**Walking chameleon with colour-changing skin**

**Who needs it and why**
- University laboratories and science exhibitions want to show camouflage that works: a small four-legged chameleon that walks over coloured floors and takes on their colour.
- We build each one to order and repair it ourselves. About 2 a year.

**What it must do**
- Read the colour of the floor beneath it and show red, green or blue, plain or broken up by a banded pattern.
- Look like pigment in room light, not like a lamp.
- Follow the floor locally: colour steps along the body no longer than 70 mm.
- Go from dark to any colour within 5 s.
- Walk straight at 25 mm/s or more. Steering is not needed.
- Sway the root of its tail by at least 5° each way as it walks. The rest of the tail keeps a bend set by hand.

**Limits**
- At most 420 mm long with the tail straight, 200 mm wide and 100 mm high.
- At most 500 g without its trailing lead.
- 6 V and 22 W in continuous use, from the customer's bench supply.
- The customer's controller stays on the bench. It offers an I2C bus and one further signal line.

**Use and handling**
- Indoors at 20 to 23 °C, on a flat, dry table.
- Visitors touch it. No outer surface may pass 45 °C in use, and a lost controller signal must not leave it heating.
- Holding a leg or pushing the tail aside while it walks must not break the drive.
- With the body held, the tail tip takes 10 N up or down.

**Service**
- It opens with a screwdriver, without damage to the skin.

## Design

**1. What the brief adds up to**

At 500 g the walker weighs 4.9 N, so its feet need little force. Heat takes most of the 22 W. The hard loads come from hands: a held leg, a pushed tail, and 10 N at the tail tip, about 155 mm behind the tail's root.

**2. Colour from a warm film**

Lamps under a diffuser are quick, but they glow. I choose cholesteric liquid crystal ink over black ink. It reflects red at 25.5 °C, green at 28 °C and blue at 36 °C, all under the touch limit.

- The film is 36 µm PET with two silver nanowire heaters and varnish inside and 30 µm of ink outside, 75 µm in all. One heater is uniform; the other has three wavy bands.
- Heat capacity is about 75 µm × 1,300 kg/m³ × 1,300 J/kg K = 127 J/m² K. At 650 W/m², the 14 K from 22 °C to blue take 2.7 s before losses, and about 4 s with them. From 20 °C it is 16 K, so at least 4 × 16 / 14 = 4.6 s.
- Glued straight onto a 1.6 mm nylon shell, the film would have to warm some 2,700 J/m² K, which takes about a minute. So each film stands on a spacer with two 1 mm rims, and elsewhere has about 1 mm of air or more beneath it.

**3. Seven cones**

One film over the whole back would need double curvature and would cross the tail's joints. I divide it into head, shoulder, mid, hip and three tail patches, at most 58 mm long at the crown. Points of equal lean lie on straight lines, so each patch unrolls flat.

The uniform heaters have 8.7 to 35 ohm and draw 18.3 W together at 6 V.

Visitors' fingers also reach the tabs that hang from the tail's spacers, 1.3 to 1.6 mm thick. On the second tail patch a tab 14 mm deep would hang 8.7 mm past the straight flank of the shell that backs it. A push of 30 N on its edge would then make 30 × 8.7 / 4.5 = 58 MPa, more than printed nylon's 48 or so. So the tabs there are 3 and 4 mm deep, and those of the first tail patch 6 to 8 mm. They end beside the flank, and 30 N makes at most 30 × 5.7 / 4.5 = 38 MPa at their roots; to be tested.

**4. One motor for four legs**

That leaves 3.7 W for walking and logic. Four leg servos at only 0.2 A each would take 4.8 W. One size 130 motor takes 2.4 W and drives a crankshaft at the hips.

- Each rear leg rides on a crank pin of 6 mm throw. A guide pin 24 mm ahead runs in a slot, so the leg swings asin(6/24) = 14.5° each way.
- The slot rises 12° forward. This lifts the returning rear foot by up to 2 × 6 × sin 12° = 2.5 mm.
- Each front leg is rocked by a side rod with 4 mm of throw on a 14 mm lever, 16.6° each way. Its eccentric lags the crank pin by 60°, so diagonal feet push together.
- With 44 mm from axle to floor, the rear feet give about 42 mm a turn and the front feet up to 51 mm. The difference is slip.

**5. Gears, and a clutch for the held leg**

- **Ratio:** four stages of 12 to 45 teeth, module 0.5, give 198:1. 9,000 rpm becomes 45 rpm, and the rear feet give about 32 mm/s before slip.
- **Torque needed:** drag of half of 4.9 N over 50 mm a turn needs 0.02 N m, and the tail's eccentric at most 6 N × 1.3 mm = 0.008 N m.
- **Torque available:** 1.2 mN m × 198 × 0.9⁴ = 0.156 N m.
- **Clutch:** a stalled motor could push about three times that through a held leg. Three disc springs press the last wheel with 150 N between two greased faces of 5 mm mean radius. It slips at 0.25 N m with a friction of 0.17.
- **Teeth:** at slip the last wheel carries 0.25 / 0.01125 = 22 N, about 37 MPa at the tooth root, so it is phosphor bronze. The three wheels before it see under a third of that and are acetal.
- **Bearings:** the crankshaft is 42CrMo4 with 3.96 mm journals in bronze bushes. The layshafts turn on fixed 2 mm pins.

**6. A tail that gives way**

An eccentric with 1.3 mm of throw pushes a ball 9.5 mm beside the root pin: asin(1.3/9.5) = 7.9° each way. A stiff rod would pass a visitor's whole push on to the eccentric and the crankshaft. The acetal rod therefore carries an open hoop, estimated at 2.1 N/mm. It yields about 3 mm, at some 6 N, until the tail meets stops at 10°.

The two rear joints are braked by O-rings squeezed by a fifth and stop at 15°.

For 10 N at the tip, the first tongue's foot is 7.4 × 9 mm: 10 × 147 / 100 = 15 MPa, under a third of printed nylon's 48 or so. The upper lug on the back takes 10 × 155 / 20 = 78 N.

**7. Stout head, light tail**

The weight must lie near the diagonal of the standing feet. The head's walls are 5 mm, the trunk's 1.6 mm and the tail's 1 mm.

I allow printed distances ±(0.15 + 0.0015 L). Several tight seats would then fight each other. Each cover has one close seat, a slot pointing at it where it needs one, and open seats elsewhere.

**8. Ten sensors and a guarded heater rail**

- Ten colour sensors with white lamps look down through hoods. They share one address, so a multiplexer board gives each its own channel.
- The driver board lies over the gear case. It switches fourteen heaters, with only one allowed on in each patch, and reads each heater as its own thermometer.
- The spare signal line carries a heartbeat, sent only while every patch is under 45 °C. A watchdog opens the heater rail 0.1 s after the last beat.
- The trailing lead is clamped under the hip. Two hooks keep it left of the tail's sensors.

**Making two a year**

- Shells, legs, spacers, gear case and levers: PA12 powder prints, with pin and bush bores reamed. No mould suits this number.
- Wheels and pinions: turned and hobbed. Crankshaft: turned and milled. Cranks: turned 7075.
- Side rods, tail rod and thrust plates: laser-cut. The rods' eyes are reamed.
- Skins: the nanowire layers are made on flat film by a specialist; then the film is cut, rolled and inked.
- Bought: motor, disc springs, gear and tail pins, clips, O-rings, eyes, M2.5 set screws, and 2.2 mm thread-forming screws in two lengths.

**Assembly and service**

1. Solder the leads to the bus bars. Glue spacers and patches onto skull, back and tail caps, the shoulder patch only after the back has been tried on behind the skull.
2. Fit the belly's sensors, the head, the multiplexer board and the front levers.
3. Build motor, gears, clutch and tail rod into the case. Close it, then add cranks, side rods and hip plates.
4. Lower the drive into the belly and join the side rods. Fit the driver board and clamp the lead.
5. Slide the first tail floor on from behind, press its pin in and join the tail rod. Add the other tail floors.
6. Screw on the tail caps from the tip forward, plug in the heaters, close the back, then fit the legs.

For repair, each cover comes off with its skin, the back first, because the shoulder film reaches over the skull's rear edge and every heater plugs in under the back. The back's leads are long enough for it to lift while plugged in.

**Check against the brief**

- Size: met; 380 long, about 176 wide, 84 high, against 420, 200 and 100 mm.
- Mass: 400 g planned, perhaps 440 g; to be weighed against 500.
- Colour steps: met, 59 mm at most against 70, along the head's lower edge.
- Floor reading, colours, bands and their look in room light: to be tested.
- Controller's lines: met; two wires carry the I2C bus and one the heartbeat.
- Dark to blue in 5 s: not shown; about 4 s by estimate from 22 °C, but 4.6 s or more from 20 °C. The loss through the air gap is to be worked out, and if it takes the time past 5 s, the PET film must be thinner; to be tested. Cooling is passive, and blue back to red takes some 12 s.
- Power: met in continuous use. Full on, a film would settle some 48 K above the room, so holding blue at 20 °C takes 16 / 48 of 18.3 W; with 3 W for motor and logic that is about 9 W of the 22. Heating all seven patches at once draws about 21 W for a few seconds. The motor's starting current adds 0.8 A, so the controller must not start it during a full heat-up.
- Surface under 45 °C: missed. It is 36 °C in use, but a heater left on could reach about 70 °C, and the watchdog hears only the customer's controller, which may hang and still beat. Before release the driver board must also open the heater rail on its own reading, far enough below 45 °C to cover reading error and delay, yet above blue's 36 °C. Whether the heaters' reading is fine enough for that is still to be checked, and the circuit and its trip point are to be worked out from it; the model's driver board lacks this cut-off. Both guards are to be tested.
- Straight walk at 25 mm/s: about 32 mm/s before slip; to be tested. The front soles never lift by themselves and rely on the trunk's slight rocking. Slip may cost 22% of the speed; if it costs more, the front legs need a lift of their own.
- Tail sway of 5°: 7.9° by geometry, less with hoop flex and lead drag, perhaps 5.6°; to be tested.
- Held bend: to be tested.
- Held leg and pushed tail: clutch and hoop to be tested.
- 10 N at the tip: to be tested. By calculation the first tongue's foot sees 15 MPa, the pin's bore at the middle tail joint 30 MPa, and the back's close seat 78 N on 4 × 1 mm, or 20 MPa.
- Opening by screwdriver: met; 15 screws from below free the five covers, and the skins stay on them. A single trunk patch, though, must be peeled off its glue.

Two weak spots remain. The head and shoulder films stand only 0.5 mm apart, from the crown down to the shoulder film's lower edge, while the print scatter of back and belly, 0.38 mm each over the 155 mm to the back's close seat, can exceed that gap by half. So the back is tried on before the shoulder film is glued, and what would touch is trimmed. Two spacers can still give way under a finger's 30 N. Each front tab of the head hangs 9.8 mm past the flank, mainly from one strut of 2.5 × 2.1 mm, which alone would see 30 × 9.8 / 1.8 = 163 MPa. Behind the deeper tab of the second tail patch the rail has only about 1.3 mm of height to glue, and the push pries at it with up to 30 × 5.7 / 4.8 = 36 MPa until the tab rests on the flank. Before release the head needs shorter tabs and more struts, and that tail rail must become taller, until both bear the push; to be tested. The model has neither yet.

design.py (build123d, millimetres) builds the pieces and their assembly, and ends with product, the parts list, where each made piece names the folder of its shop programs. Its other words: bodies: what moves as one, the first standing still; joins: how the copies of a body hold; joints: a tree, each at 0 in the pose drawn; stops: copies that meet at the end of a range; loops: pins that close a linkage; couples: gears, screws, belts and cables; cables: drawn only; order: each copy with the way it comes from, and how far; show: about six seconds of the product at work; along: threaded on before the wire is fixed; yearly: how many are made in a year; spec: the ratings, loads, sizes and flows of such a product; drives: what moves each axis; balances: it walks, flies, swims or balances. Part 1 of 3:

FILE: design.py
"""Chameleon robot: a one-motor walker under seven thermochromic skin patches.

The head points to -x and the left side is -y. Shells, spacers and skins have their origin on the
floor under the snout, with the tail straight; legs and levers have theirs on their joint's axis.
"""

import functools
import math

from build123d import *


# ---------------------------------------------------------------- skin
# Front and rear arch of each patch: x at the crown, half width, crown z, rise of the ellipse, lower edge z, lean of the edge.
PATCHES = {
    "Head": ((0, 23.5, 77, 24, 39, 7), (58, 32.5, 82, 29, 41, 8)),
    "Shoulder": ((58.5, 33, 82, 29, 62, 8), (114, 36, 81, 23, 67, 7)),
    "Mid": ((114.5, 40, 81, 37, 44, 7), (172, 48, 80.5, 29, 53, -7)),
    "Hip": ((173, 30, 84, 22, 63, 2), (222, 29.5, 83, 24, 63, 2)),
    "Tail 1": ((228, 21, 68, 21, 42, 0), (280, 20, 64, 19, 41, 0)),
    "Tail 2": ((283, 15, 63, 15, 38, 0), (333, 13, 57, 14, 37, 0)),
    "Tail 3": ((338, 11, 54, 12, 35, 0), (380, 7.5, 46, 8, 33, 0)),
}
# The layers of a patch from its hollow face outward: name, stuff, microns
HEATER_FILM = (
    ("cover", "clear polyurethane varnish", 4.4),
    ("patterned heater", "silver nanowires 30 nm x 25 um, sprayed from ethanol", 0.1),
    ("insulation", "clear polyurethane varnish", 4.4),
    ("uniform heater", "silver nanowires 30 nm x 25 um, sprayed from ethanol", 0.1),
    ("base", "heat-stabilised PET film", 36),
)
INKS = (("absorber", "black acrylic ink", 15), ("colour", "cholesteric liquid crystal ink: red at 25.5 C, green at 28, blue at 36", 15))
FILM, GLUE = round(sum(um for *_, um in HEATER_FILM + INKS)) / 1000, 0.05  # the whole laminate, and its bond line
# A spacer touches its patch only with a narrow rim at each end; everywhere else 1 mm of air or more keeps the film from the nylon.
RIM, RIM_DEEP, RIM_IN = 1, 4.5, {"Hip": (0, 2), "Tail 1": (1, 2), "Tail 2": (2, 1), "Tail 3": (1, 3)}  # width, depth, and how far it stands in where the patch overhangs its shell
RAIL, RAIL_BACK, RAIL_HIGH, SLIDE = (1.1, 3.5), 0.3, 2.8, 0.3  # rail: its faces under the skin, its foot and top over the lower edge; room round the other shells
HOOP = 2.6  # stiffens each rim, as far under the skin as the rails
STRUT, STRUTS = 2.5, {"Head": (16,), "Shoulder": (72, 98), "Mid": (124, 163)}  # they carry the rails where a rim stands off the body
# Tabs of the spacers that hang under the skin's edge: x from, x to, depth.
TABS = {
    "Head": ((7, 20, 8), (21, 38, 6), (39, 60, 3)),
    "Mid": ((122, 128, 10), (141, 147, 10), (150, 156, 10)),
    "Hip": ((178, 186, 10), (197, 204, 8), (213, 222, 28)),
    "Tail 1": ((233, 248, 8), (250, 265, 7), (269, 277, 6)),  # the tail's are thin, and short enough for a finger's push
    "Tail 2": ((287, 299, 3), (301, 318, 4)),
}
# Two silver nanowire heaters lie on the hollow face of each patch, one uniform and one in wavy bands, and their current runs over the arch between bus bars.
# Bars along the lower edges: side, and height of the middle over the edge; for the uniform heater, the patterned one, and both
BUSES, BUS_WIDE, FOIL = ((1, 1.3), (1, 4.3), (-1, 1.3)), 2, 0.1
BUS_LONG = {"Long": 51, "Middle": 44, "Short": 35}
BUS_OF = {"Head": "Long", "Shoulder": "Middle", "Mid": "Middle", "Hip": "Middle", "Tail 1": "Middle", "Tail 2": "Middle", "Tail 3": "Short"}
# At 6 V a heater gives 650 W/m2: red in 1 s, blue in 4 s. The bands cover half the patch, so they have twice the uniform heater's ohms.
HEATER_OHMS = {"Head": 8.7, "Shoulder": 14, "Mid": 8.7, "Hip": 15.5, "Tail 1": 15.5, "Tail 2": 20, "Tail 3": 35}
BANDS, BAND_SHARE, BAND_WAVE = 3, 0.5, (2, 30)  # wave: half its height, and its length
# Where each patch's leads pass the shell, on both sides: x, z
LEAD_HOLES, LEAD_HOLE_D = {"Head": (44, 58), "Shoulder": (103, 72), "Mid": (146, 70), "Hip": (200, 70.5), "Tail 1": (256, 50), "Tail 2": (310, 46), "Tail 3": (354, 42)}, 2.6
STRIP, STRIPS = (20, 5), (("Head", 55.5, 29), ("Head", 38, 13), ("Shoulder", 94, 11))  # solder tabs of the common bars: x where each starts, and its slope down toward the tail
EYE_D, EYE_HIGH, EYE_AT = 12, 3.6, (40, 42)  # x, angle from the crown

# Rows: x, half width, floor z, crown z
HULLS = {
    "Head": ((6, 21, 34, 74.5, 21), (62, 29.5, 24, 78.5, 26)),
    "Trunk": ((62, 29.5, 24, 78.5, 26), (90, 30, 20, 78, 18), (117, 30.5, 20, 77.5, 22), (145, 30.5, 20, 77.5, 21), (173, 27.8, 20, 77.5, 15), (198, 26.5, 20, 80, 18), (221, 25.5, 22, 78, 20)),
    "Tail 1": ((229, 18, 27, 65, 18), (278, 17, 27.5, 61, 16)),
    "Tail 2": ((285, 12.2, 28, 60, 12), (332, 10.4, 28, 54, 11)),
    "Tail 3": ((339, 8.2, 28, 51, 9), (377, 5.2, 31, 43.6, 5)),
}
SEAM, TAIL_SEAM, SNOUT_R = 44, 38.5, 7  # the leg axes lie in the trunk's seam
# Wall, radius of the bilge, seam z, and the end that is closed (0 front, 1 rear). A stout head and a light tail keep the weight over the diagonal of the standing feet.
SHELLS = {"Head": (5, 9, SEAM, 0), "Trunk": (1.6, 10, SEAM, 1), "Tail 1": (1, 5, TAIL_SEAM, None), "Tail 2": (1, 4, TAIL_SEAM, None), "Tail 3": (1, 3, TAIL_SEAM, 1)}
CLOSERS = {  # screws that close each shell from below
    "Head": ((17, 0), (52, 23.5), (52, -23.5)),
    "Trunk": tuple((x, s * y) for x, y in ((68, 24), (155, 25.5), (215, 19)) for s in (1, -1)),
    "Tail 1": ((241, 14.5), (270, 14), (241, -14.5)),
    "Tail 2": ((298, -8.5), (324, 7.4)),
    "Tail 3": ((370.5, 0),),
}
PILOT, CLEAR, HEAD_ROOM, BOSS, CLOSER_WEB, SPIGOT = 1.7, 2.5, 4.8, 5.4, 4.6, (4, 1)  # for 2.2 mm thread-forming screws
# One close seat locates a print, a slot that points at it keeps it from turning, and the other seats only bear. A screw has the same room as its seat.
SCREW_D, SCREW_HEAD, CLOSE, OPEN, FAR = 2.2, 4.2, 0.3, 0.6, 0.9
CLOSER_ROOMS = {  # at each closing screw, along and across the line to the close seat, which lies next to the neck or the next tail pin
    "Head": ((OPEN, OPEN), (CLOSE, CLOSE), (OPEN, CLOSE)),
    "Trunk": ((FAR, CLOSE), (FAR, OPEN), (OPEN, OPEN), (OPEN, OPEN), (CLOSE, CLOSE), (OPEN, OPEN)),
    "Tail 1": ((OPEN, OPEN), (CLOSE, CLOSE), (OPEN, CLOSE)),
    "Tail 2": ((OPEN, CLOSE), (CLOSE, CLOSE)),
    "Tail 3": ((CLOSE, CLOSE),),
}
NECK_GAP = 0.8  # between back and skull, for the scatter of the back's length
NECK_SCREWS, NECK_Z, NECK_THICK = ((66.5, 8), (66.5, -8)), 32.5, 3

# ---------------------------------------------------------------- legs
ROOT_Y = 31  # face of the legs' roots
# Sections of the left legs from root to sole: x, y, z from the joint's axis, half depth, half width.
FRONT_LEG = ((-4, -21, 0, 9, 9), (0, -32.5, -0.5, 11, 11), (7.5, -44.5, -2, 13.5, 12), (18.5, -56, -9.5, 11.5, 10), (13.5, -61, -22, 10, 9.5), (9.5, -64.5, -31, 9, 9), (5, -67, -46, 10, 10))
REAR_LEG = ((12, -23, -1, 9, 9), (6, -34, -0.5, 10.5, 10), (-5, -44.5, -1.5, 10.5, 11.5), (-18.5, -55, -3.5, 11.5, 11), (-19.5, -61, -14, 9.8, 9.8), (-19.5, -63.5, -22, 8.6, 8.6), (-21, -65.5, -40, 9, 9))
# Toes: angle outward from ahead, reach from the ankle, lift off the floor.
FRONT_TOES = ((-46, 19.5, 1), (-16, 20, 1), (12, 21.5, 1), (40, 21.5, 0), (66, 20, 0))
REAR_TOES = ((4, 23.5, 5.5), (23, 26, 5.5), (41, 28, 4.5), (60, 27, 2.5), (79, 24.5, 1))
SCALE_D, SCALE_HIGH, SCALE_GAP = (2.5, 3.8), 0.4, 0.34  # at the ankle and on the thigh
PEG, PEG_BACK, PEG_END, PEG_SCREW = (10, 7), 1.5, 38, (4.2, 34.5)  # keyed stub in each leg

# ---------------------------------------------------------------- drive, all of it
HIP_X, SHOULDER_X, THROW = 194, 94, 6
GUIDE_ARM, GUIDE_SLOPE, LEVER, SIDE_ROD = 24, 12, 14, 101  # rear legs swing 14 degrees each way, front legs 17
ROD_THROW, ROD_LAG = 4, 60  # each side rod rides on its crank's rim, which lags the pin so far that diagonal feet push and return together
MODULE, PINION_TEETH, WHEEL_TEETH, SHIFT, BACKLASH = 0.5, 12, 45, 0.3, 0.05  # four stages, 198 to 1
CENTRES, RATIO = MODULE * (PINION_TEETH + WHEEL_TEETH) / 2, WHEEL_TEETH / PINION_TEETH
PINION_WIDE, WHEEL_WIDE, PINION_HUB, HUB_LONG, WHEEL_BORE, END_PLAY = 5, 3, 4.55, 3.3, 4.5, 0.2
LAYSHAFTS = [(HIP_X - k * CENTRES, y) for k, y in ((3, 3.3), (2, -1.2), (1, -5.7))]  # x, and y where the pinion starts
GEAR_PIN, PIN_SOCKET = 16, 4.2  # the layshafts' pins, and the blind holes that shut them in
MOTOR_SLOPE, MOTOR_FACE, MOTOR_CAN, MOTOR_PINION = 32, 6, (20, 15, 25), (7.8, 4)  # size 130; pinion: y, width
MOTOR_X, MOTOR_Z = LAYSHAFTS[0][0] - CENTRES * math.cos(math.radians(MOTOR_SLOPE)), SEAM - CENTRES * math.sin(math.radians(MOTOR_SLOPE))
MOTOR_BOSS, MOTOR_PILOT, MOTOR_END, MOTOR_RING = (6, 1.6), 6.02, (10, 2), (6, 2)  # front boss and its reamed seat; rear boss; the O-ring behind it
CAP_SCREWS, CAP_THICK = ((MOTOR_X + 6, MOTOR_Z + 10.3), (MOTOR_X - 11.5, MOTOR_Z - 5.5)), 1.5
CASE_IN, CASE_OUT, GEAR_ROOM, CASE_WALL, MOTOR_ROOM = 12, 13.5, 12.1, 1.5, 0.3
CASE_SCREWS = ((138.5, 51), (205, 55), (205, 33))
CASE_FEET, FOOT_Z = tuple((x, s * 9) for x in (157, 197) for s in (1, -1)), 25
FOOT_ROOMS = ((OPEN, CLOSE), (OPEN, OPEN), (CLOSE, CLOSE), (OPEN, OPEN))  # the case is located under the crankshaft, on the tail rod's side
JOURNAL, BUSH_BORE, BUSH_SEAT, BUSH_PRESS, BUSH_IN, BUSH_FLANGE = 3.96, 4, 6, 6.06, 11.3, (8, 0.7)
CLUTCH_WHEEL, CLUTCH_SEAT, CLUTCH_RUN, CLUTCH_FLANGE, CLUTCH_FLAT, THRUST = (-5.1, 3), 6, 5.95, (14, 0.9), 2.5, 1
# Three disc springs DIN 2093 C 12.5 in series, each 0.8 high when free: they are squeezed 1 mm in all and press with 150 N, and 0.1 of wear costs 3% of it.
DISC, DISCS, DISC_FITTED, DISC_DRAWN, CLUTCH_GROOVE = (12.5, 6.2, 0.35), 3, 0.46, 0.6, (4, 0.75)
SHAFT_WAIST, SHAFT_FLAT, SHAFT_SHOULDER, SHEAVE_PRESS, SET_SCREW, SET_SCREW_RELIEF = 4.8, 1.5, 11.1, 4.23, (2.5, 6), 2.6
CRANK_Y, CRANK_THICK, CRANK_D, CRANK_RIM, SET_SCREW_Z = 14.3, 4, 17, (15.9, 2.3), 2.1
ROD_Y, ROD_THICK, ROD_WIDE, ROD_EYE, ROD_STRAP, ROD_ELBOW = 18.5, 2, 5, 8, (16, 21), (17, 15.5)  # the rod arches over the guide pin
PLATE_Y, PLATE_THICK, PLATE_WIDE, HUB_D = 20.7, 3.6, 12, 8
GUIDE_Y, GUIDE_D, GUIDE_SLOT, GUIDE_SEAT, GUIDE_PRESS = (14.3, 18.4), 4, 4.2, 3, 3.06  # y of the guide pin's tip and shoulder
PIN_D, PIN_BORE, PIN_SEAT, PIN_END, CLIP_Y, CLIP_GROOVE = 3, 3.05, 2.98, 39.7, 38.1, (2.3, 0.65)  # axle and crank pins are stock ground rod
PIVOT_BORE, PIVOT_D, PIVOT_LONG, PIVOT_FLANGE, SCREW_BORE = 4, 3.95, 2.3, (6, 0.6), 2.3
DOWEL, DOWEL_RUN, EASE = 2, 2.05, 0.2  # ease: chamfer at the mouths of machined bores
POST_Y = (14, 18.3)  # posts of the front axle

# ---------------------------------------------------------------- tail drive
PIVOTS = (225, 280, 335)
LOWER_LUG, LUG_R, UPPER_LUG_R, BEAM = (34.5, 38.5), 3.7, 2.8, 7
# Each joint: z of the tongue and of the upper lug, and the length of the tongue's root. 10 N at the tip gives 14 MPa in a root, 30 at a pin.
EYE_Z, UPPER_LUG, ROOT_LONG = ((38.7, 54.2), (38.7, 46.9), (38.7, 46.9)), ((54.5, 58.5), (47.2, 50.5), (47.2, 50.5)), (9, 8, 6)
TAIL_PIN, TAIL_PIN_RUN, ROOT_FLARE, STERN_PLATE = 3, 3.05, 2, 16
TAIL_THROW, BALL_Y, BALL_BORE, BALL_D, BALL_TOP, BALL_NECK = 1.3, 9.5, 5, 4.95, 1.7, (3.7, 2.3)  # neck: across, and its end from the ball's centre
SHEAVE_BORE, SHEAVE_D, SHEAVE_Y, SHEAVE_FLANGE, SHEAVE_SEAT, TAIL_ROD_THICK = 9, 8.94, (6.5, 11.1), (11, 1.4), 4.2, 3
TAIL_SWING = math.degrees(math.asin(TAIL_THROW / BALL_Y))
BALL_X = PIVOTS[0] + 1.5  # the ball's screw passes behind the root pin
# An open hoop on two legs in the tail rod gives way until a pushed tail meets the stern's shoulders: height of its middle over the rod, outside, bore.
ROD_HOOP, ROOT_STOP = (20.6, 13, 5.4), 10
HOOP_LEGS, HOOP_SLIT, HOOP_FILLET = (19.5, 7.8), (3.8, 2.2, 12), 3  # place along the rod, and width over both; the slit's mouth, its throat, and the height of that
TAIL_BEND, TAIL_STOP = 8, 15  # the second and third joint keep the bend that they are given, between their stops
RING, RING_SEAT = (2.8, 1.5), (5.4, 1.8)  # O-ring that brakes their pins: bore and cord; its seat squeezes it by a fifth

# ---------------------------------------------------------------- boards
SENSOR_BOARD, SENSOR_HOLE, SENSOR_CHIP, SENSOR_LED, WINDOW = (16, 9, 1.0), -5, 1, 5.2, 4  # a sensor sees 22 degrees to each side
# Each colour sensor: shell, x, y, z of the board's underside, and the way its socket faces.
SENSORS = [("Head", 38, 0, 36, 0), ("Trunk", 77, -12.5, 26.6, -90), ("Trunk", 77, 12.5, 26.6, 90), ("Trunk", 109.5, -12.5, 25.8, -90), ("Trunk", 109.5, 12.5, 25.8, 90),
           ("Trunk", 178, -13, 25.8, 180), ("Trunk", 178, 13, 25.8, 180), ("Tail 1", 256, 2.5, 33.1, 180), ("Tail 2", 308, 2.5, 33.8, 180), ("Tail 3", 357, 0, 35.6, 180)]
MOUTH_IN, MOUTH_UP, SOCKET_HIGH = 0.7, 1.5, 4.3  # a side socket's mouth from the board's edge and face; height of an upright one
MUX_BOARD, MUX_AT, MUX_HOLES = (45, 26, 1.6), (93.5, 0, 34), ((-10, 0), (19, 0))
MUX_SOCKETS, MUX_UPRIGHT = (-16.5, -8.5, 8, 16), (7, 12.5)  # along each side; on the middle line, for the tail's tip and the driver board
DRIVER_BOARD, DRIVER_AT, DRIVER_HOLES = (62, 34, 1.6), (135, 0, 62.5), ((-4, -9), (-4, 9), (20, -9), (20, 9))
# Heater sockets: the edge that they face (degrees from +x) and their place along it.
HEATER_SOCKETS = {"Head": (180, 0), "Shoulder": (0, 10.8), "Mid": (180, -7.2), "Hip": (180, 7.2), "Tail 1": (0, -10.8), "Tail 2": (0, -3.6), "Tail 3": (0, 3.6)}
LINK_SOCKET, MOTOR_SOCKET, TETHER_SOCKET, TETHER_PITCH = (-27, 0), (-22.5, -11.5), (-14.5, 0), 3.96  # these hang under the driver board
TETHER_X, CLAMP_X, CLAMP_SCREW, CLAMP_Z, CLAMP_HIGH = DRIVER_AT[0] + TETHER_SOCKET[0], 206, 11, 20, 6.5
SUPPLY_D, SIGNAL_D, SQUEEZE = 3, 1.3, 0.2  # the tether's cables, and the share of them that the clamp's rib takes
HOOKS, HOOK_AT, HOOK = {"Tail 1": 266, "Tail 2": 321}, (-7, 22.5), (8.4, 12.4, 5, 2.6)  # they keep the tether left of the tail's sensors: x; y, z; bore, outside, width, mouth
LEAD_NOTCH = (-14, -6, 3)  # for the tail's heater leads, in the stern's seam: y from, y to, depth in each half

UP, BELOW, LEFT, RIGHT, AHEAD = (0, 0, 1), (0, 0, -1), (0, -1, 0), (0, 1, 0), (-1, 0, 0)
ON_BASE = (Align.CENTER, Align.CENTER, Align.MIN)


def sin(degrees):
    return math.sin(math.radians(degrees))


def cos(degrees):
    return math.cos(math.radians(degrees))


def guide_angle(crank):
    """Slope of a hip plate's arm, with its crank turned so far past straight down."""
    return GUIDE_SLOPE + math.degrees(math.asin(THROW * cos(crank + GUIDE_SLOPE) / GUIDE_ARM))


def lever_angle(crank):
    """How far a front lever leans back, with its crank turned so far past straight down."""
    dx, dz = HIP_X - SHOULDER_X + ROD_THROW * sin(crank - ROD_LAG), -ROD_THROW * cos(crank - ROD_LAG)
    reach = math.hypot(dx, dz)
    return 90 - math.degrees(math.atan2(dz, dx) + math.acos((reach**2 + LEVER**2 - SIDE_ROD**2) / (2 * reach * LEVER)))


# ================================================================ features that many pieces share


def post(spots, d, z0, z1, mode=Mode.ADD):
    """Upright cylinders, or holes."""
    with Locations(*[(x, y, z0) for x, y in spots]):
        Cylinder(d / 2, z1 - z0, align=ON_BASE, mode=mode)


def clearances(spots, rooms, d, z0, z1, least=CLOSE):
    """Upright holes that leave a pin of diameter d its room; the slots among them point at the close one."""
    home_x, home_y = spots[rooms.index((CLOSE, CLOSE))]
    with BuildPart(mode=Mode.PRIVATE) as part:
        with BuildSketch(Plane.XY.offset(z0)):
            for (x, y), room in zip(spots, rooms):
                long, wide = (d + max(play, least) for play in room)
                with Locations((x, y)):
                    if long > wide:
                        SlotOverall(long, wide, rotation=math.degrees(math.atan2(home_y - y, home_x - x)))
                    else:
                        Circle(wide / 2)
        extrude(amount=z1 - z0)
    return part.part


def barrel(spots, d, y0, y1, mode=Mode.ADD):
    """Cylinders, or holes, across the body."""
    with Locations(*[Location((x, (y0 + y1) / 2, z), (90, 0, 0)) for x, z in spots]):
        Cylinder(d / 2, abs(y1 - y0), mode=mode)


def block(x0, x1, y0, y1, z0, z1, mode=Mode.ADD):
    with Locations(((x0 + x1) / 2, (y0 + y1) / 2, (z0 + z1) / 2)):
        Box(abs(x1 - x0), abs(y1 - y0), abs(z1 - z0), mode=mode)


def lead_in(at, outward, d, size=0.3, mode=Mode.SUBTRACT):
    """A chamfer at the mouth of a bore."""
    with Locations(Plane(at, z_dir=outward).offset(-size)):
        Cone(d / 2, d / 2 + size, size, align=ON_BASE, mode=mode)


def turned(profile):
    """A round piece about z, from its (radius, z) corners."""
    with BuildPart() as part:
        with BuildSketch(Plane.XZ):
            Polygon(*profile, align=None)
        revolve(axis=Axis.Z)
    return part.part


def other_side(left):
    with BuildPart() as part:
        add(left)
        mirror(about=Plane.XZ, mode=Mode.REPLACE)
    return part.part


# ================================================================ skin patches and their spacers


def arch_point(patch, x, angle, inset=0.0):
    """The point of a patch whose face leans by this angle from the crown. Equal angles lie on one straight line, so the patch unrolls."""
    ends = []
    for at, wide, top, rise, *_ in PATCHES[patch]:
        h = math.hypot(wide * sin(angle), rise * cos(angle))
        ends.append(Vector(at, (wide**2 / h - inset) * sin(angle), top - rise + (rise**2 / h - inset) * cos(angle)))
    return ends[0] + (ends[1] - ends[0]) * ((x - ends[0].X) / (ends[1].X - ends[0].X))


def on_patch(patch, x, angle, inset=0.0):
    """The plane that touches a patch there: x toward the tail, z outward."""
    at = arch_point(patch, x, angle, inset)
    along = arch_point(patch, x + 1, angle, inset) - at
    return Plane(at, x_dir=along, z_dir=along.cross(Vector(0, cos(angle), -sin(angle))))


@functools.cache
def envelope(patch, inset):
    """The solid cone under a patch, longer and deeper than the patch."""
    arches = []
    for x in (PATCHES[patch][0][0] - 2 - inset, PATCHES[patch][1][0] + 8 + inset):
        points = [arch_point(patch, x, 7.5 * k, inset) for k in range(-12, 13)]
        feet = [Vector(x, p.Y, 15 - inset) for p in (points[-1], points[0])]
        arches.append(Wire([Edge.make_spline(points, parameters=list(range(25))), *Wire.make_polygon([points[-1], *feet, points[0]], close=False).edges()]))
    return Solid.make_loft(arches, ruled=True)


def side_outline(patch):
    """The patch seen from the side: lower front, lower rear, upper rear and upper front corner."""
    (x0, _, top0, _, low0, lean0), (x1, _, top1, _, low1, lean1) = PATCHES[patch]
    corner = lambda x, top, z, lean: (x + (top - z) * sin(lean) / cos(lean), z)
    return [corner(x0, top0, low0, lean0), corner(x1, top1, low1, lean1), corner(x1, top1, top1 + 5, lean1), corner(x0, top0, top0 + 5, lean0)]


def lower_edge(patch, x):
    (x0, z0), (x1, z1) = side_outline(patch)[:2]
    return z0 + (z1 - z0) * (x - x0) / (x1 - x0)


def flank(patch, x, z, s, inset):
    """The point of a patch at this height on side s."""
    low, high = 0, 90
    for _ in range(24):
        angle = (low + high) / 2
        low, high = (angle, high) if arch_point(patch, x, angle, inset).Z > z else (low, angle)
    return Vector(x, s * arch_point(patch, x, high, inset).Y, z)


def skin(patch):
    """One pixel: black ink and liquid crystal outside, two nanowire heaters with varnish between them inside."""
    with BuildPart() as part:
        add(envelope(patch, 0))
        add(envelope(patch, FILM), mode=Mode.SUBTRACT)
        with BuildSketch(Plane.XZ):
            Polygon(*side_outline(patch), align=None)
        extrude(amount=60, both=True, mode=Mode.INTERSECT)
    return part.part


def rim_lines(patch):
    """The middle of each rim, seen from the side: its lower and upper end."""
    low_front, low_rear, high_rear, high_front = side_outline(patch)
    front, rear = (inside + RIM / 2 + 0.1 for inside in RIM_IN.get(patch, (0, 0)))
    return [[(x + front, z) for x, z in (low_front, high_front)], [(x - rear, z) for x, z in (low_rear, high_rear)]]


def spacer(patch):
    """A rim on a hoop under each end of the patch, and a rail with tabs behind each lower edge."""
    shell = patch if patch in HULLS else "Trunk"
    rims = rim_lines(patch)
    foot = lambda x: max(lower_edge(patch, x), SHELLS[shell][2]) + 1
    top = lambda x: lower_edge(patch, x) + RAIL_HIGH
    band = lambda a, b, low, high: [(a, lower_edge(patch, a) + low), (b, lower_edge(patch, b) + low), (b, high(b)), (a, high(a))]
    with BuildPart() as lower_half:  # the tabs lift off past it, with their cover
        add(hull(shell, -SLIDE))
        split(bisect_by=Plane.XY.offset(SHELLS[shell][2] + 0.5), keep=Keep.BOTTOM)
        extrude(lower_half.faces().filter_by(Plane.XY).sort_by(Axis.Z)[-1], amount=30, dir=BELOW, mode=Mode.REPLACE)
    with BuildPart() as arches:
        with BuildSketch(Plane.XZ):
            for (x0, z0), (x1, z1) in rims:
                Polygon((x0 - RIM / 2, z0 + 0.1), (x0 + RIM / 2, z0 + 0.1), (x1 + RIM / 2, z1), (x1 - RIM / 2, z1), align=None)
        extrude(amount=60, both=True)
        add(envelope(patch, RIM_DEEP), mode=Mode.SUBTRACT)
        add(envelope(patch, FILM + GLUE), mode=Mode.INTERSECT)
    with BuildPart() as part:
        with BuildSketch(Plane.XZ):
            Polygon(*band(rims[0][0][0], rims[1][0][0], RAIL_BACK, top), align=None)
            for a, b, depth in TABS.get(patch, ()):
                Polygon(*band(a, b, -depth, top), align=None)
            for ((x0, z0), (x1, z1)), inward in zip(rims, (HOOP, -HOOP)):
                Polygon(*[(x0, z0 + 1), (x0 + inward, z0 + 1), (x1 + inward, z1), (x1, z1)][:: 1 if inward > 0 else -1], align=None)
            if patch == "Mid":  # a bar ties these tabs together
                (a, _, depth), (_, b, _) = TABS[patch][0], TABS[patch][-1]
                Polygon(*band(a, b, -depth, lambda x: lower_edge(patch, x) - depth + 1.5), align=None)
        extrude(amount=60, both=True)
        add(envelope(patch, RAIL[1]), mode=Mode.SUBTRACT)
        for x in STRUTS.get(patch, ()):
            block(x - STRUT / 2, x + STRUT / 2, -60, 60, lower_edge(patch, x) + 1, foot(x) + STRUT)
        add(envelope(patch, RAIL[0]), mode=Mode.INTERSECT)
        add(arches.part)
        add(hull(shell, -GLUE), mode=Mode.SUBTRACT)
        add(lower_half.part, mode=Mode.SUBTRACT)
        if patch in ("Head", "Shoulder"):  # their rims reach over the neck's seam
            add(hull("Trunk" if patch == "Head" else "Head", -SLIDE), mode=Mode.SUBTRACT)
    return part.part


def foil(long, wide):
    with BuildPart() as part:
        Box(long, wide, FOIL, align=ON_BASE)
    return part.part


def make_long_bus_bar():
    return foil(BUS_LONG["Long"], BUS_WIDE)


def make_middle_bus_bar():
    return foil(BUS_LONG["Middle"], BUS_WIDE)


def make_short_bus_bar():
    return foil(BUS_LONG["Short"], BUS_WIDE)


def make_foil_strip():
    return foil(*STRIP)


def bus_plane(patch, s, up):
    """The face of a bar that is bedded in silver epoxy on the hollow side of its patch: x toward the tail, z inward."""
    middle, half_long = sum(rim[0][0] for rim in rim_lines(patch)) / 2, BUS_LONG[BUS_OF[patch]] / 2
    at = lambda along, across: flank(patch, middle + along, lower_edge(patch, middle + along) + up + across, s, FILM)
    ends = at(-half_long, 0), at(half_long, 0)
    plane = Plane((ends[0] + ends[1]) / 2, x_dir=ends[1] - ends[0], z_dir=(ends[1] - ends[0]).cross(at(0, 1) - at(0, -1)) * s)
    return plane.offset(max(plane.to_local_coords(at(a * half_long, b * BUS_WIDE / 2)).Z for a in (-1, 1) for b in (-1, 1)))


def on_bus(patch, s, up, x):
    """A place on the back of a bar."""
    plane = bus_plane(patch, s, up)
    return plane.location * Pos((x - plane.origin.X) / plane.x_dir.X, 0, FOIL)


STRIP_PLACES = [on_bus(patch, *BUSES[2], x) * Rot(0, 0, slope) * Pos(STRIP[0] / 2, 0, 0) for patch, x, slope in STRIPS]


# ================================================================ shells


@functools.cache
def hull(shell, inset=0.0):
    """The shell's outer body, or what lies so far inside it; that runs past an open end."""
    _, bilge, _, closed = SHELLS[shell]
    rows = HULLS[shell]
    with BuildPart() as part:
        for k, (x, wide, floor, top, rise) in enumerate(rows):
            for end, row, inward in ((0, 0, 1), (1, len(rows) - 1, -1)):
                x += (k == row) * inward * (inset if closed == end else -abs(inset))
            w, spring = wide - inset, top - rise
            with BuildSketch(Plane.YZ.offset(x)):
                with BuildLine():
                    EllipticalCenterArc((0, spring), w, rise - inset, 0, arc_size=180)
                    FilletPolyline((-w, spring), (-w, floor + inset), (w, floor + inset), (w, spring), radius=bilge - inset)
                make_face()
        loft()
        if shell == "Head":
            fillet(part.faces().sort_by(Axis.X)[0].edges(), SNOUT_R - inset)
    return part.part


@functools.cache
def half(shell, keep):
    wall, _, seam, _ = SHELLS[shell]
    with BuildPart() as part:
        add(hull(shell))
        add(hull(shell, wall), mode=Mode.SUBTRACT)
        split(bisect_by=Plane.XY.offset(seam), keep=keep)
    return part.part


def sensor_places(shell):
    return [Location((x, y, z), (0, 0, facing)) for name, x, y, z, facing in SENSORS if name == shell]


@functools.cache
def sensor_seat():
    """What a hood is hollowed by: the board's pocket, a window each for chip and lamp, and the screw's pilot."""
    with BuildPart() as part:
        Box(SENSOR_BOARD[0] + 0.3, SENSOR_BOARD[1] + 0.3, 1.2, align=ON_BASE)
        block(SENSOR_CHIP - 2.2, SENSOR_CHIP + 2.2, -WINDOW / 2, WINDOW / 2, -12, 0)
        block(SENSOR_LED - 1.1, SENSOR_LED + 1.6, -WINDOW / 2, WINDOW / 2, -12, 0)
        post([(SENSOR_HOLE, 0)], PILOT, -9, 0)
    return part.part


def lower_shell(shell, fittings):
    """The lower half with its fittings, the wells of the closing screws and a hood for each sensor."""
    wall, _, seam, _ = SHELLS[shell]
    long, wide, _ = SENSOR_BOARD
    spots, rooms = CLOSERS[shell], CLOSER_ROOMS[shell]
    with BuildPart() as part:
        add(fittings)
        post(spots, HEAD_ROOM + 2.2, 15, seam)
        with Locations(*sensor_places(shell)), Locations((0, 0, -8)):
            Box(long + 2.4, wide + 2.4, 8.8, align=ON_BASE)
        add(hull(shell, wall / 2), mode=Mode.INTERSECT)
        add(half(shell, Keep.BOTTOM))
        with BuildPart(mode=Mode.SUBTRACT):
            add(clearances(spots, rooms, SCREW_HEAD, 15, seam - CLOSER_WEB, least=HEAD_ROOM - SCREW_HEAD))
            add(clearances(spots, rooms, SCREW_D, seam - CLOSER_WEB, seam))
            add(clearances(spots, rooms, SPIGOT[0], seam - SPIGOT[1], seam + 1))  # the upper half's spigot seats here
            add([place * sensor_seat() for place in sensor_places(shell)])
    return part.part


def upper_shell(shell, fittings=None):
    """The upper half with its fittings, screw bosses, and the holes in which the heaters' leads are glued."""
    wall, _, seam, _ = SHELLS[shell]
    with BuildPart() as part:
        post(CLOSERS[shell], BOSS, seam, 90)
        if fittings:
            add(fittings)
        add(hull(shell, wall / 2), mode=Mode.INTERSECT)
        add(half(shell, Keep.TOP))
        post(CLOSERS[shell], SPIGOT[0], seam - SPIGOT[1], seam)
        post(CLOSERS[shell], PILOT, seam - SPIGOT[1], seam + 5.5, Mode.SUBTRACT)
        barrel([LEAD_HOLES[patch] for patch in (("Shoulder", "Mid", "Hip") if shell == "Trunk" else (shell,))], LEAD_HOLE_D, -35, 35, Mode.SUBTRACT)
    return part.part


def lug(x_root, x_eye, heights, radius=LUG_R):
    """An arm on the middle line that ends round."""
    block(x_root, x_eye, -radius, radius, *heights)
    post([(x_eye, 0)], 2 * radius, *heights)


def plate(outline, heights):
    """A level plate on the middle line, from the corners of its right half."""
    with BuildPart(mode=Mode.PRIVATE) as part:
        with BuildSketch(Plane.XY.offset(heights[0])):
            Polygon(*[(x, -y) for x, y in outline], *outline[::-1], align=None)
        extrude(amount=heights[1] - heights[0])
    add(part.part)


def lower_lug(k, x_root, wide, stop):
    """The plate that bears tail segment k, and whose shoulders stop it."""
    pivot, face = PIVOTS[k - 1], HULLS[f"Tail {k}"][0][0]
    plate([(x_root, wide), *[(pivot + (face - pivot - y * sin(stop)) / cos(stop), y) for y in (wide, 3)]], LOWER_LUG)
    post([(pivot, 0)], TAIL_PIN_RUN, *LOWER_LUG, Mode.SUBTRACT)


def upper_lug(k, x_root, wide):
    """The gusset that holds the pin of tail segment k from above."""
    pivot, heights = PIVOTS[k - 1], UPPER_LUG[k - 1]
    plate([(x_root, wide), (pivot - 2, wide), (pivot + 1, UPPER_LUG_R - 0.2)], heights)
    post([(pivot, 0)], 2 * UPPER_LUG_R, *heights)
    post([(pivot, 0)], TAIL_PIN_RUN, *heights, Mode.SUBTRACT)
    lead_in((pivot, 0, heights[0]), BELOW, TAIL_PIN_RUN)


def make_jaw():
    neck = HULLS["Head"][-1][0]
    with BuildPart() as fittings:
        block(neck - 4, neck, -35, 35, 15, NECK_Z + NECK_THICK)
    with BuildPart() as part:
        add(lower_shell("Head", fittings.part))
        block(neck - 1, neck + 8, -12, 12, NECK_Z, NECK_Z + NECK_THICK)  # tongue, screwed into the belly
        post(NECK_SCREWS, CLEAR, NECK_Z, NECK_Z + NECK_THICK, Mode.SUBTRACT)
    return part.part


def make_skull():
    return upper_shell("Head")


def seam_windows():
    """Openings that the trunk's halves share: for the four hubs, the tail rod and the tail's heater leads."""
    stern = HULLS["Trunk"][-1][0]
    for s in (1, -1):
        barrel([(SHOULDER_X, SEAM)], HUB_D + 1.5, s * 24, s * 35)
        barrel([(HIP_X, SEAM)], HUB_D + 2 * THROW + 1.5, s * 22, s * 35)
    block(stern - 3, stern + 1, BALL_Y - 2.5, BALL_Y + 2.5, SEAM - 5, SEAM + 5)
    block(stern - 3, stern + 1, *LEAD_NOTCH[:2], SEAM - LEAD_NOTCH[2], SEAM + LEAD_NOTCH[2])


MUX_POSTS = [(MUX_AT[0] + x, y) for x, y in MUX_HOLES]
DRIVER_POSTS = [(DRIVER_AT[0] + x, y) for x, y in DRIVER_HOLES]
CLAMP_SCREWS = [(CLAMP_X, s * CLAMP_SCREW) for s in (1, -1)]


def make_belly():
    stern = HULLS["Trunk"][-1][0]
    with BuildPart() as fittings:
        post(NECK_SCREWS, BOSS, 15, NECK_Z)
        post(MUX_POSTS, BOSS, 15, MUX_AT[2])
        post(CASE_FEET, 8, 15, FOOT_Z + 0.8)
        post(CLAMP_SCREWS, BOSS, 15, CLAMP_Z + 6)
        block(SHOULDER_X - 1.5, SHOULDER_X + 1.5, -35, 35, 15, 28)  # ties the axle's posts to the flanks
        for s in (1, -1):
            block(SHOULDER_X - 4, SHOULDER_X + 4, s * POST_Y[0], s * POST_Y[1], 15, SEAM)
            barrel([(SHOULDER_X, SEAM)], 8, s * POST_Y[0], s * POST_Y[1])
    with BuildPart() as part:
        add(lower_shell("Trunk", fittings.part))
        block(CLAMP_X - 3.5, CLAMP_X + 3.5, -14.5, 14.5, CLAMP_Z, CLAMP_Z + 3)  # flat seat for the tether
        lower_lug(1, stern - 1, STERN_PLATE, ROOT_STOP)
        with BuildPart(mode=Mode.SUBTRACT):
            seam_windows()
            lead_in((PIVOTS[0], 0, LOWER_LUG[1]), UP, TAIL_PIN_RUN, mode=Mode.ADD)
            post(NECK_SCREWS, PILOT, NECK_Z - 7.2, NECK_Z)
            post(MUX_POSTS, PILOT, MUX_AT[2] - 6, MUX_AT[2])
            post(CLAMP_SCREWS, PILOT, 15, CLAMP_Z + 6)
            add(clearances(CASE_FEET, FOOT_ROOMS, BOSS, FOOT_Z, FOOT_Z + 1))
            add(clearances(CASE_FEET, FOOT_ROOMS, SCREW_D, 15, FOOT_Z))
            post(CASE_FEET, HEAD_ROOM, 15, FOOT_Z - 2)
            barrel([(SHOULDER_X, SEAM)], PIN_BORE, -20, 20)
            lead_in((SHOULDER_X, -POST_Y[1], SEAM), LEFT, PIN_BORE, mode=Mode.ADD)
            with BuildSketch(Plane.XY.offset(15)):  # the tether comes up here
                with Locations((TETHER_X + 6.5, 0)):
                    RectangleRounded(18, 25, 3)
            extrude(amount=8)
            with BuildSketch(Plane.YZ.offset(stern + 1)):  # the tail's sensor cables
                with Locations((0, 31)):
                    SlotOverall(9, 4)
            extrude(amount=-3)
    return part.part


def make_back():
    neck, stern = HULLS["Trunk"][0][0], HULLS["Trunk"][-1][0]
    with BuildPart() as part:
        add(upper_shell("Trunk"))
        split(bisect_by=Plane.YZ.offset(neck + NECK_GAP))
        upper_lug(1, stern - 1, STERN_PLATE)
        with BuildPart(mode=Mode.SUBTRACT):
            seam_windows()
    return part.part


def make_tether_clamp():
    with BuildPart() as part:
        with BuildSketch():
            SlotOverall(2 * CLAMP_SCREW + 7, 7, rotation=90)
        extrude(amount=-CLAMP_HIGH)
        for y0, y1, d in ((-7.9, 1.7, SUPPLY_D), (1.7, 6.4, SIGNAL_D)):  # a bed for three cables of each size, with a rib that bites them
            block(-4, 4, y0, y1, -d, 0, Mode.SUBTRACT)
            block(-0.75, 0.75, y0, y1, -d, -d * (1 - SQUEEZE))
        post([(0, y) for _, y in CLAMP_SCREWS], CLEAR, -CLAMP_HIGH, 0, Mode.SUBTRACT)
        post([(0, y) for _, y in CLAMP_SCREWS], HEAD_ROOM, -CLAMP_HIGH, -4.5, Mode.SUBTRACT)
    return part.part


def tether_hook(shell):
    """The tether's cables snap in at its mouth, one by one."""
    (y, z), (bore, outside, wide, mouth) = HOOK_AT, HOOK
    with BuildPart() as part:
        with BuildSketch(Plane.YZ.offset(HOOKS[shell] - wide / 2)):
            with Locations((y, z)):
                Circle(outside / 2)
                Rectangle(outside / 2, outside * 0.6, align=(Align.MIN, Align.MIN))
                Circle(bore / 2, mode=Mode.SUBTRACT)
                Rectangle(outside, mouth, rotation=-20, align=(Align.MAX, Align.CENTER), mode=Mode.SUBTRACT)
        extrude(amount=wide)
        add(hull(shell, SHELLS[shell][0] / 2), mode=Mode.SUBTRACT)
    return part.part


def tail_floor(k):
    """Lower half of tail segment k: a tongue ahead that holds its pin, and a plate behind that bears and stops the next segment."""
    shell, pivot, eye, root = f"Tail {k}", PIVOTS[k - 1], EYE_Z[k - 1], ROOT_LONG[k - 1]
    front, rear = HULLS[shell][0][0], HULLS[shell][-1][0]
    with BuildPart() as fittings:
        block(front, front + root, -25, 25, 15, TAIL_SEAM)
        if k < 3:
            block(rear - 4, rear, -25, 25, *LOWER_LUG)
    with BuildPart() as part:
        add(lower_shell(shell, fittings.part))
        with BuildSketch(Plane.XZ):  # the sensors' cables and their plugs pass here
            Polygon((front, 30), (front + root, 30), (front + root, 37 if k == 3 else 35.8), (front + 2, 33.6), (front, 33.6), align=None)
        extrude(amount=3.5, both=True, mode=Mode.SUBTRACT)
        lug(front + root, pivot, eye)
        with BuildSketch(Plane.YZ.offset(front)):  # the root flares into the bulkhead
            Polygon((-LUG_R - ROOT_FLARE, TAIL_SEAM), (LUG_R + ROOT_FLARE, TAIL_SEAM), (LUG_R, TAIL_SEAM + ROOT_FLARE), (-LUG_R, TAIL_SEAM + ROOT_FLARE), align=None)
        extrude(amount=root)
        if k == 1:  # seat of the pivot ball
            barrel([(BALL_X, SEAM)], 5.6, 0, BALL_Y - BALL_NECK[1])
            barrel([(BALL_X, SEAM)], PILOT, 0, BALL_Y, Mode.SUBTRACT)
        if k == 3:  # a key that lines up the cap
            block(front + 1, front + 3, -6.7, 6.7, TAIL_SEAM, TAIL_SEAM + 1.2)
        post([(pivot, 0)], TAIL_PIN, *eye, Mode.SUBTRACT)
        lead_in((pivot, 0, eye[1]), UP, TAIL_PIN)
        if k < 3:
            add(tether_hook(shell))
            lower_lug(k + 1, rear - 2, HULLS[f"Tail {k + 1}"][0][1] - 1, TAIL_STOP)
            post([(PIVOTS[k], 0)], RING_SEAT[0], LOWER_LUG[1] - RING_SEAT[1], LOWER_LUG[1], Mode.SUBTRACT)
            lead_in((PIVOTS[k], 0, LOWER_LUG[1]), UP, RING_SEAT[0], EASE)
    return part.part


def tail_cap(k):
    """Upper half of tail segment k, with the beam and lug that hold the next segment's pin from above."""
    shell = f"Tail {k}"
    if k == 3:
        return upper_shell(shell)
    rear = HULLS[shell][-1][0]
    with BuildPart() as fittings:
        block(rear - BEAM, rear, -25, 25, *UPPER_LUG[k])
    with BuildPart() as part:
        add(upper_shell(shell, fittings.part))
        upper_lug(k + 1, rear - 2, 5)
    return part.part


# ================================================================ legs


def halfway(values):
    """The values with one more between each two, on a smooth curve through them."""
    v = [values[0] * 2 - values[1], *values, values[-1] * 2 - values[-2]]
    return [p for a, b, c, d in zip(v, v[1:], v[2:], v[3:]) for p in (b, ((b + c) * 9 - a - d) / 16)] + [values[-1]]


def limb(rows):
    """Thigh and shank, lofted through oval sections that fan round the knee."""
    spine = [Vector(r[:3]) for r in rows]
    across = (spine[3] - spine[1]).cross(spine[5] - spine[3])
    runs = [(b - a).normalized() for a, b in zip(spine, spine[1:])]
    ways = [(a + b).normalized() for a, b in zip([runs[0], *runs], [*runs[:-1], -Vector(UP), -Vector(UP) * 9])]
    ovals = []
    for centre, way, size in zip(halfway(spine), halfway(ways), halfway([Vector(r[3:]) for r in rows])):
        plane = Plane(centre, x_dir=across.cross(way), z_dir=way)
        ring = [plane.from_local_coords((size.X * cos(30 * k), size.Y * sin(30 * k))) for k in range(13)]
        ovals.append(Wire([Edge.make_spline(ring[:7], [plane.y_dir, -plane.y_dir]), Edge.make_spline(ring[6:], [-plane.y_dir, plane.y_dir])]))
    return Solid.make_loft(ovals)


def scales(body, floor):
    """Raised scales, packed over the limb from root to ankle and clear of the screw's well."""
    spots, sides = [], body.faces().filter_by(GeomType.BSPLINE)
    for v, side, u in ((j / 160, side, i / 50) for j in range(10, 150) for side in sides for i in range(50)):
        x, y, z = side.position_at(u, v)
        d = SCALE_D[0] + (SCALE_D[1] - SCALE_D[0]) * min(max((z - floor - 20) / 22, 0), 1)
        free = y < -ROOT_Y - 2.2 and z > floor + 17 and (z > 0 or math.dist((x, -y), PEG_SCREW) > HEAD_ROOM)
        if free and all(math.dist((x, y, z), p) > (d + e) / 2 for p, e, _ in reversed(spots)):
            out = side.normal_at(u, v)
            if all(out.dot(Vector(p) - (x, y, z)) < SCALE_HIGH for p, *_ in spots if math.dist((x, y, z), p) < 2 * d):  # none in the hollow of the knee
                spots.append(((x, y, z), d, out))
    return [Solid.make_cylinder((d - SCALE_GAP) / 2, 0.7 + SCALE_HIGH, Plane(p, z_dir=n).offset(-0.7)) for p, d, n in spots]


def toe(ankle, angle, reach, lift):
    """A tapered toe with cross ridges, a knuckle and a claw."""
    way, up = Vector(-cos(angle), -sin(angle)), Vector(UP)
    root, knuckle, tip = ankle + way * 2.5 + up * (12 + lift / 2), ankle + way * (reach - 4.5) + up * (5.2 + lift * 0.8), ankle + way * reach + up * (1.4 + lift)
    length, plane = (knuckle - root).length, Plane(root, x_dir=way.cross(up), z_dir=knuckle - root)
    with BuildPart() as part:
        with Locations(plane):
            Cone(4.7, 3.5, length, align=ON_BASE)
        with Locations(Plane(knuckle, z_dir=way)):
            Sphere(3.7)
        with Locations(Plane(knuckle, z_dir=tip - knuckle)):
            Cone(3, 0.7, (tip - knuckle).length, align=ON_BASE)
        steps = [s for s in (length - 3.4 - 2.1 * k for k in range(8)) if s > 6]
        with Locations(plane), Locations(*[(0, 1.2 * s / length - 2.1, s) for s in steps]):
            Cylinder(3.2, 1.4, align=ON_BASE)
    return part.part


def leg(rows, toes, floor, keep):
    """A left leg in one piece, with a socket for its stub. keep: what stays of it above the sole."""
    body, (x, y) = limb(rows), PEG_SCREW
    with BuildPart() as part:
        add(body)
        add([toe(Vector(*rows[-2][:2], floor), *t) for t in toes])
        with BuildSketch(Plane.XZ.offset(ROOT_Y)):
            add(keep)
        extrude(amount=70, mode=Mode.INTERSECT)
        with BuildSketch(Plane.XZ.offset(PEG_END)):
            with Locations((PEG_BACK, 0)):
                RectangleRounded(PEG[0] + 0.3, PEG[1] + 0.3, 1)
        extrude(amount=-10, mode=Mode.SUBTRACT)
        barrel([(0, 0)], 6.8, -PEG_END, -PIN_END - 0.6, Mode.SUBTRACT)  # room for the clip
        post([(x, -y)], CLEAR, -6, PEG[1] / 2 + 1.2, Mode.SUBTRACT)
        post([(x, -y)], HEAD_ROOM, -16, -6, Mode.SUBTRACT)
        add(scales(body, floor))
    return part.part


@functools.cache
def make_left_front_leg():
    with BuildSketch() as keep:  # the sole rolls about the shoulder
        Circle(SEAM)
    return leg(FRONT_LEG, FRONT_TOES, -SEAM, keep.sketch)


@functools.cache
def make_left_rear_leg():
    with BuildSketch() as keep:  # the sole rolls from heel to claws and keeps the trunk nearly level through half a turn of the crank
        Rectangle(120, 120)
        for crank in range(0, 181, 15):
            with Locations(Rot(0, 0, guide_angle(crank) - guide_angle(0))), Locations((0, THROW * cos(crank) - SEAM - 50)):
                Rectangle(200, 100, mode=Mode.SUBTRACT)
    return leg(REAR_LEG, REAR_TOES, THROW - SEAM, keep.sketch)


def make_right_front_leg():
    return other_side(make_left_front_leg())


def make_right_rear_leg():
    return other_side(make_left_rear_leg())


def stub(y_inner):
    """Hub and keyed stub that carry a left leg, bored for the pin that they turn on."""
    x, y = PEG_SCREW
    barrel([(0, 0)], HUB_D, -y_inner, -ROOT_Y + 0.1)
    with BuildPart(mode=Mode.PRIVATE) as peg:
        with BuildSketch(Plane.XZ.offset(ROOT_Y - 0.1)):
            with Locations((PEG_BACK, 0)):
                RectangleRounded(*PEG, 1)
        extrude(amount=PEG_END - ROOT_Y + 0.1)
        chamfer(peg.faces().sort_by(Axis.Y)[0].edges(), 0.4)
    add(peg.part)
    barrel([(0, 0)], PIN_BORE, -y_inner, -PEG_END, Mode.SUBTRACT)
    lead_in((0, -y_inner, 0), RIGHT, PIN_BORE)
    post([(x, -y)], PILOT, -PEG[1], PEG[1], Mode.SUBTRACT)


GUIDE_PIN = (-GUIDE_ARM * cos(guide_angle(0)), GUIDE_ARM * sin(guide_angle(0)))
LEVER_PIN = (LEVER * sin(lever_angle(0)), LEVER * cos(lever_angle(0)))


@functools.cache
def make_left_hip_plate():
    """Rides on the crank pin; the pin at the tip of its arm runs in the gear case's slot."""
    with BuildPart() as part:
        with BuildSketch(Plane.XZ.offset(PLATE_Y)), Locations(Rot(0, 0, 180 - guide_angle(0))):
            taper = math.degrees(math.asin((PLATE_WIDE - HUB_D) / 2 / GUIDE_ARM))
            side = [(x + d / 2 * sin(taper), d / 2 * cos(taper)) for x, d in ((0, PLATE_WIDE), (GUIDE_ARM, HUB_D))]
            Circle(PLATE_WIDE / 2)
            Polygon(*[(x, -y) for x, y in side], *side[::-1], align=None)
        extrude(amount=PLATE_THICK)
        barrel([GUIDE_PIN], HUB_D, -GUIDE_Y[1], -PLATE_Y - PLATE_THICK)
        barrel([GUIDE_PIN], GUIDE_SEAT, -GUIDE_Y[1], -PLATE_Y - PLATE_THICK, Mode.SUBTRACT)
        lead_in((GUIDE_PIN[0], -GUIDE_Y[1], GUIDE_PIN[1]), RIGHT, GUIDE_SEAT, EASE)
        stub(PLATE_Y)
    return part.part

@functools.cache
def make_left_front_lever():
    """Rocks on the front axle; its arm is cranked inward to pass the side rod."""
    top = (-ROD_Y + 0.1, -ROD_Y + 7.1)
    with BuildPart() as part:
        with BuildSketch(Plane.XZ.offset(-top[1])):
            SlotCenterPoint((LEVER_PIN[0] / 2, LEVER_PIN[1] / 2), LEVER_PIN, 6.6)
        extrude(amount=12)
        with BuildSketch(Plane(origin=(0, 0, 0), x_dir=RIGHT, z_dir=(cos(lever_angle(0)), 0, -sin(lever_angle(0))))):
            neck = LEVER - ROD_EYE / 2 - 0.4
            Polygon((-ROD_Y, -4), (-ROD_Y, 4.6), (top[1], 7), (top[1], LEVER + 4), (top[0], LEVER + 4), (top[0], neck), (-ROD_Y - 4.5, neck), (-ROD_Y - 4.5, -4), align=None)
        extrude(amount=10, both=True, mode=Mode.INTERSECT)
        barrel([LEVER_PIN], PILOT, *top, Mode.SUBTRACT)
        stub(ROD_Y)
    return part.part


def make_guide_pin():
    """Its knurled shank is pressed in up to the shoulder, and the slot's floor shuts it in: 64 N at the clutch's slip gives 22 MPa in the seat."""
    run, shank, r = GUIDE_Y[1] - GUIDE_Y[0], PLATE_Y + PLATE_THICK - GUIDE_Y[1], GUIDE_PRESS / 2
    return turned([(0, -run), (GUIDE_D / 2, -run), (GUIDE_D / 2, 0), (r, 0), (r, shank - 0.3), (r - 0.3, shank), (0, shank)])


def make_right_hip_plate():
    return other_side(make_left_hip_plate())


def make_right_front_lever():
    return other_side(make_left_front_lever())


# ================================================================ gear case


def motor_outline(grow):
    with BuildSketch() as outline:
        with Locations((MOTOR_X, MOTOR_Z)):
            Circle(MOTOR_CAN[0] / 2 + grow)
            Rectangle(30, MOTOR_CAN[1] + 2 * grow, mode=Mode.INTERSECT)
    return outline.sketch


def pin_socket(x, y, s, d):
    """A blind hole for a layshaft's pin, from the face at y toward side s."""
    barrel([(x, SEAM)], d, y, y + s * PIN_SOCKET, Mode.SUBTRACT)
    with Locations(Plane((x, y + s * PIN_SOCKET, SEAM), z_dir=(0, s, 0))):
        Cone(d / 2, 0, 0.3 * d, align=ON_BASE, mode=Mode.SUBTRACT)
    lead_in((x, y, SEAM), (0, -s, 0), d, 0.2)


def case_outline(grow, ears):
    """Round the gear train and the motor, seen from the side."""
    with BuildSketch() as outline:
        SlotCenterPoint(((LAYSHAFTS[0][0] + HIP_X) / 2, SEAM), (HIP_X, SEAM), 2 * (GEAR_ROOM + grow))
        add(motor_outline(MOTOR_ROOM + grow))
        if ears:
            with Locations(*CASE_SCREWS):
                Circle(BOSS / 2)
    return outline.sketch


def case_wall(s, boss):
    """On side s: the seat of the crankshaft's bush, and the cheek with the slot that guides the hip plate."""
    middle, end = [(HIP_X - r * cos(GUIDE_SLOPE), SEAM + r * sin(GUIDE_SLOPE)) for r in (GUIDE_ARM, GUIDE_ARM + THROW + 0.5)]
    barrel([(HIP_X, SEAM)], boss, s * BUSH_IN, s * CASE_OUT)
    with BuildPart(mode=Mode.PRIVATE) as cheek:
        with BuildSketch(Plane.XZ.offset(-s * CASE_IN)):
            SlotCenterPoint(middle, end, GUIDE_SLOT + 4.4)
        extrude(amount=ROD_Y - 0.4 - CASE_IN, dir=(0, s, 0))
        with BuildSketch(Plane.XZ.offset(-s * (CASE_OUT + 0.5))):
            SlotCenterPoint(middle, end, GUIDE_SLOT)
        extrude(amount=6, dir=(0, s, 0), mode=Mode.SUBTRACT)
    add(cheek.part)
    barrel([(HIP_X, SEAM)], BUSH_SEAT, s * BUSH_IN, s * CASE_OUT, Mode.SUBTRACT)
    lead_in((HIP_X, s * CASE_OUT, SEAM), (0, s, 0), BUSH_SEAT)


MOTOR_BACK = MOTOR_FACE - MOTOR_CAN[2]
CAP_FLOOR = MOTOR_END[1] + MOTOR_RING[1] * 0.75  # from the can's back; the ring is squeezed by a quarter and takes up the prints' scatter


def motor_cup():
    with BuildSketch() as outline:
        add(motor_outline(MOTOR_ROOM + CASE_WALL))
        with Locations(*CAP_SCREWS):
            Circle(BOSS / 2)
    return outline.sketch


def make_gear_case():
    """The motor's boss sits in a bridge that is reamed in one jig with the pins' sockets: that sets the first mesh."""
    with BuildPart() as part:
        with BuildSketch(Plane.XZ.offset(-CASE_IN)):
            add(case_outline(CASE_WALL, True))
        extrude(amount=CASE_IN + CASE_OUT)
        with BuildSketch(Plane.XZ.offset(CASE_IN)):
            add(motor_cup())
        extrude(amount=-MOTOR_BACK - CASE_IN)
        post(CASE_FEET, BOSS, FOOT_Z, SEAM - 10)
        post(DRIVER_POSTS, BOSS, MOTOR_Z, DRIVER_AT[2])
        with BuildSketch(Plane.XZ.offset(-CASE_IN)):
            add(case_outline(0, False))
        extrude(amount=2 * CASE_IN, mode=Mode.SUBTRACT)
        with BuildSketch(Plane.XZ):
            add(motor_outline(MOTOR_ROOM))
        extrude(amount=-MOTOR_BACK, mode=Mode.SUBTRACT)
        with BuildSketch(Plane.XZ.offset(-MOTOR_FACE)):  # the bridge
            add(motor_outline(MOTOR_ROOM + CASE_WALL / 2))
            with Locations((LAYSHAFTS[0][0], SEAM)):
                Circle(tip_diameter(PINION_TEETH) / 2 + 0.7, mode=Mode.SUBTRACT)
        extrude(amount=-MOTOR_BOSS[1])
        barrel([(MOTOR_X, MOTOR_Z)], MOTOR_PILOT, MOTOR_FACE, MOTOR_FACE + MOTOR_BOSS[1], Mode.SUBTRACT)
        lead_in((MOTOR_X, MOTOR_FACE, MOTOR_Z), LEFT, MOTOR_PILOT)
        barrel(CAP_SCREWS, PILOT, MOTOR_BACK, MOTOR_BACK + 6, Mode.SUBTRACT)
        case_wall(-1, 10)
        for x, y in LAYSHAFTS:
            barrel([(x, SEAM)], 4.6, -CASE_IN, y - END_PLAY)
            pin_socket(x, y - END_PLAY, -1, DOWEL)
        block(HIP_X + 8, HIP_X + 15, BALL_Y - 2, CASE_IN, SEAM - 5.5, SEAM + 5.5, Mode.SUBTRACT)  # for the tail rod
        barrel(CASE_SCREWS, PILOT, CASE_IN - 6.5, CASE_IN, Mode.SUBTRACT)
        post(CASE_FEET, PILOT, FOOT_Z, FOOT_Z + 5.4, Mode.SUBTRACT)
        post(DRIVER_POSTS, PILOT, DRIVER_AT[2] - 5.6, DRIVER_AT[2], Mode.SUBTRACT)
    return part.part


def make_motor_cap():
    """Centres the motor's rear boss, and presses the can against the bridge through an O-ring."""
    with BuildPart() as part:
        with BuildSketch(Plane.XZ.offset(-MOTOR_BACK)):
            add(motor_cup())
        extrude(amount=CAP_THICK)
        barrel([(MOTOR_X, MOTOR_Z)], MOTOR_END[0] + 3.6, MOTOR_BACK, MOTOR_BACK - CAP_FLOOR - CAP_THICK)
        with BuildSketch(Plane.XZ.offset(-MOTOR_BACK)):  # clear of the can
            add(motor_outline(MOTOR_ROOM))
        extrude(amount=0.5, mode=Mode.SUBTRACT)
        barrel([(MOTOR_X, MOTOR_Z)], MOTOR_END[0] + 0.3, MOTOR_BACK, MOTOR_BACK - CAP_FLOOR, Mode.SUBTRACT)
        for s in (1, -1):  # for the terminals, with their leads on
            block(MOTOR_X + s * 4.8, MOTOR_X + s * 9, MOTOR_BACK, MOTOR_BACK - 6, MOTOR_Z - 2.5, MOTOR_Z + 2.5, Mode.SUBTRACT)
        barrel(CAP_SCREWS, CLEAR, MOTOR_BACK, MOTOR_BACK - CAP_THICK, Mode.SUBTRACT)
    return part.part


def make_gear_case_lid():
    with BuildPart() as part:
        with BuildSketch(Plane.XZ.offset(-CASE_OUT)):
            add(case_outline(CASE_WALL, True))
        extrude(amount=CASE_OUT - CASE_IN)
        case_wall(1, 15)
        for x, y in LAYSHAFTS:
            face = y + PINION_WIDE + HUB_LONG + END_PLAY
            barrel([(x, SEAM)], 4.6, face, max(face + PIN_SOCKET + 1.6, CASE_OUT))
            pin_socket(x, face, 1, DOWEL_RUN)
        barrel(CASE_SCREWS, CLEAR, CASE_IN, CASE_OUT, Mode.SUBTRACT)
        barrel([(MOTOR_X, MOTOR_Z)], 3, CASE_IN, CASE_OUT, Mode.SUBTRACT)
        barrel([(MOTOR_X, MOTOR_Z)], 8.4, CASE_IN, CASE_IN + 0.5, Mode.SUBTRACT)  # for the rotor's end float
    return part.part


# ================================================================ gears, shafts and links


def tip_diameter(teeth):
    return MODULE * (teeth + 2 + (2 if teeth == PINION_TEETH else -2) * SHIFT)
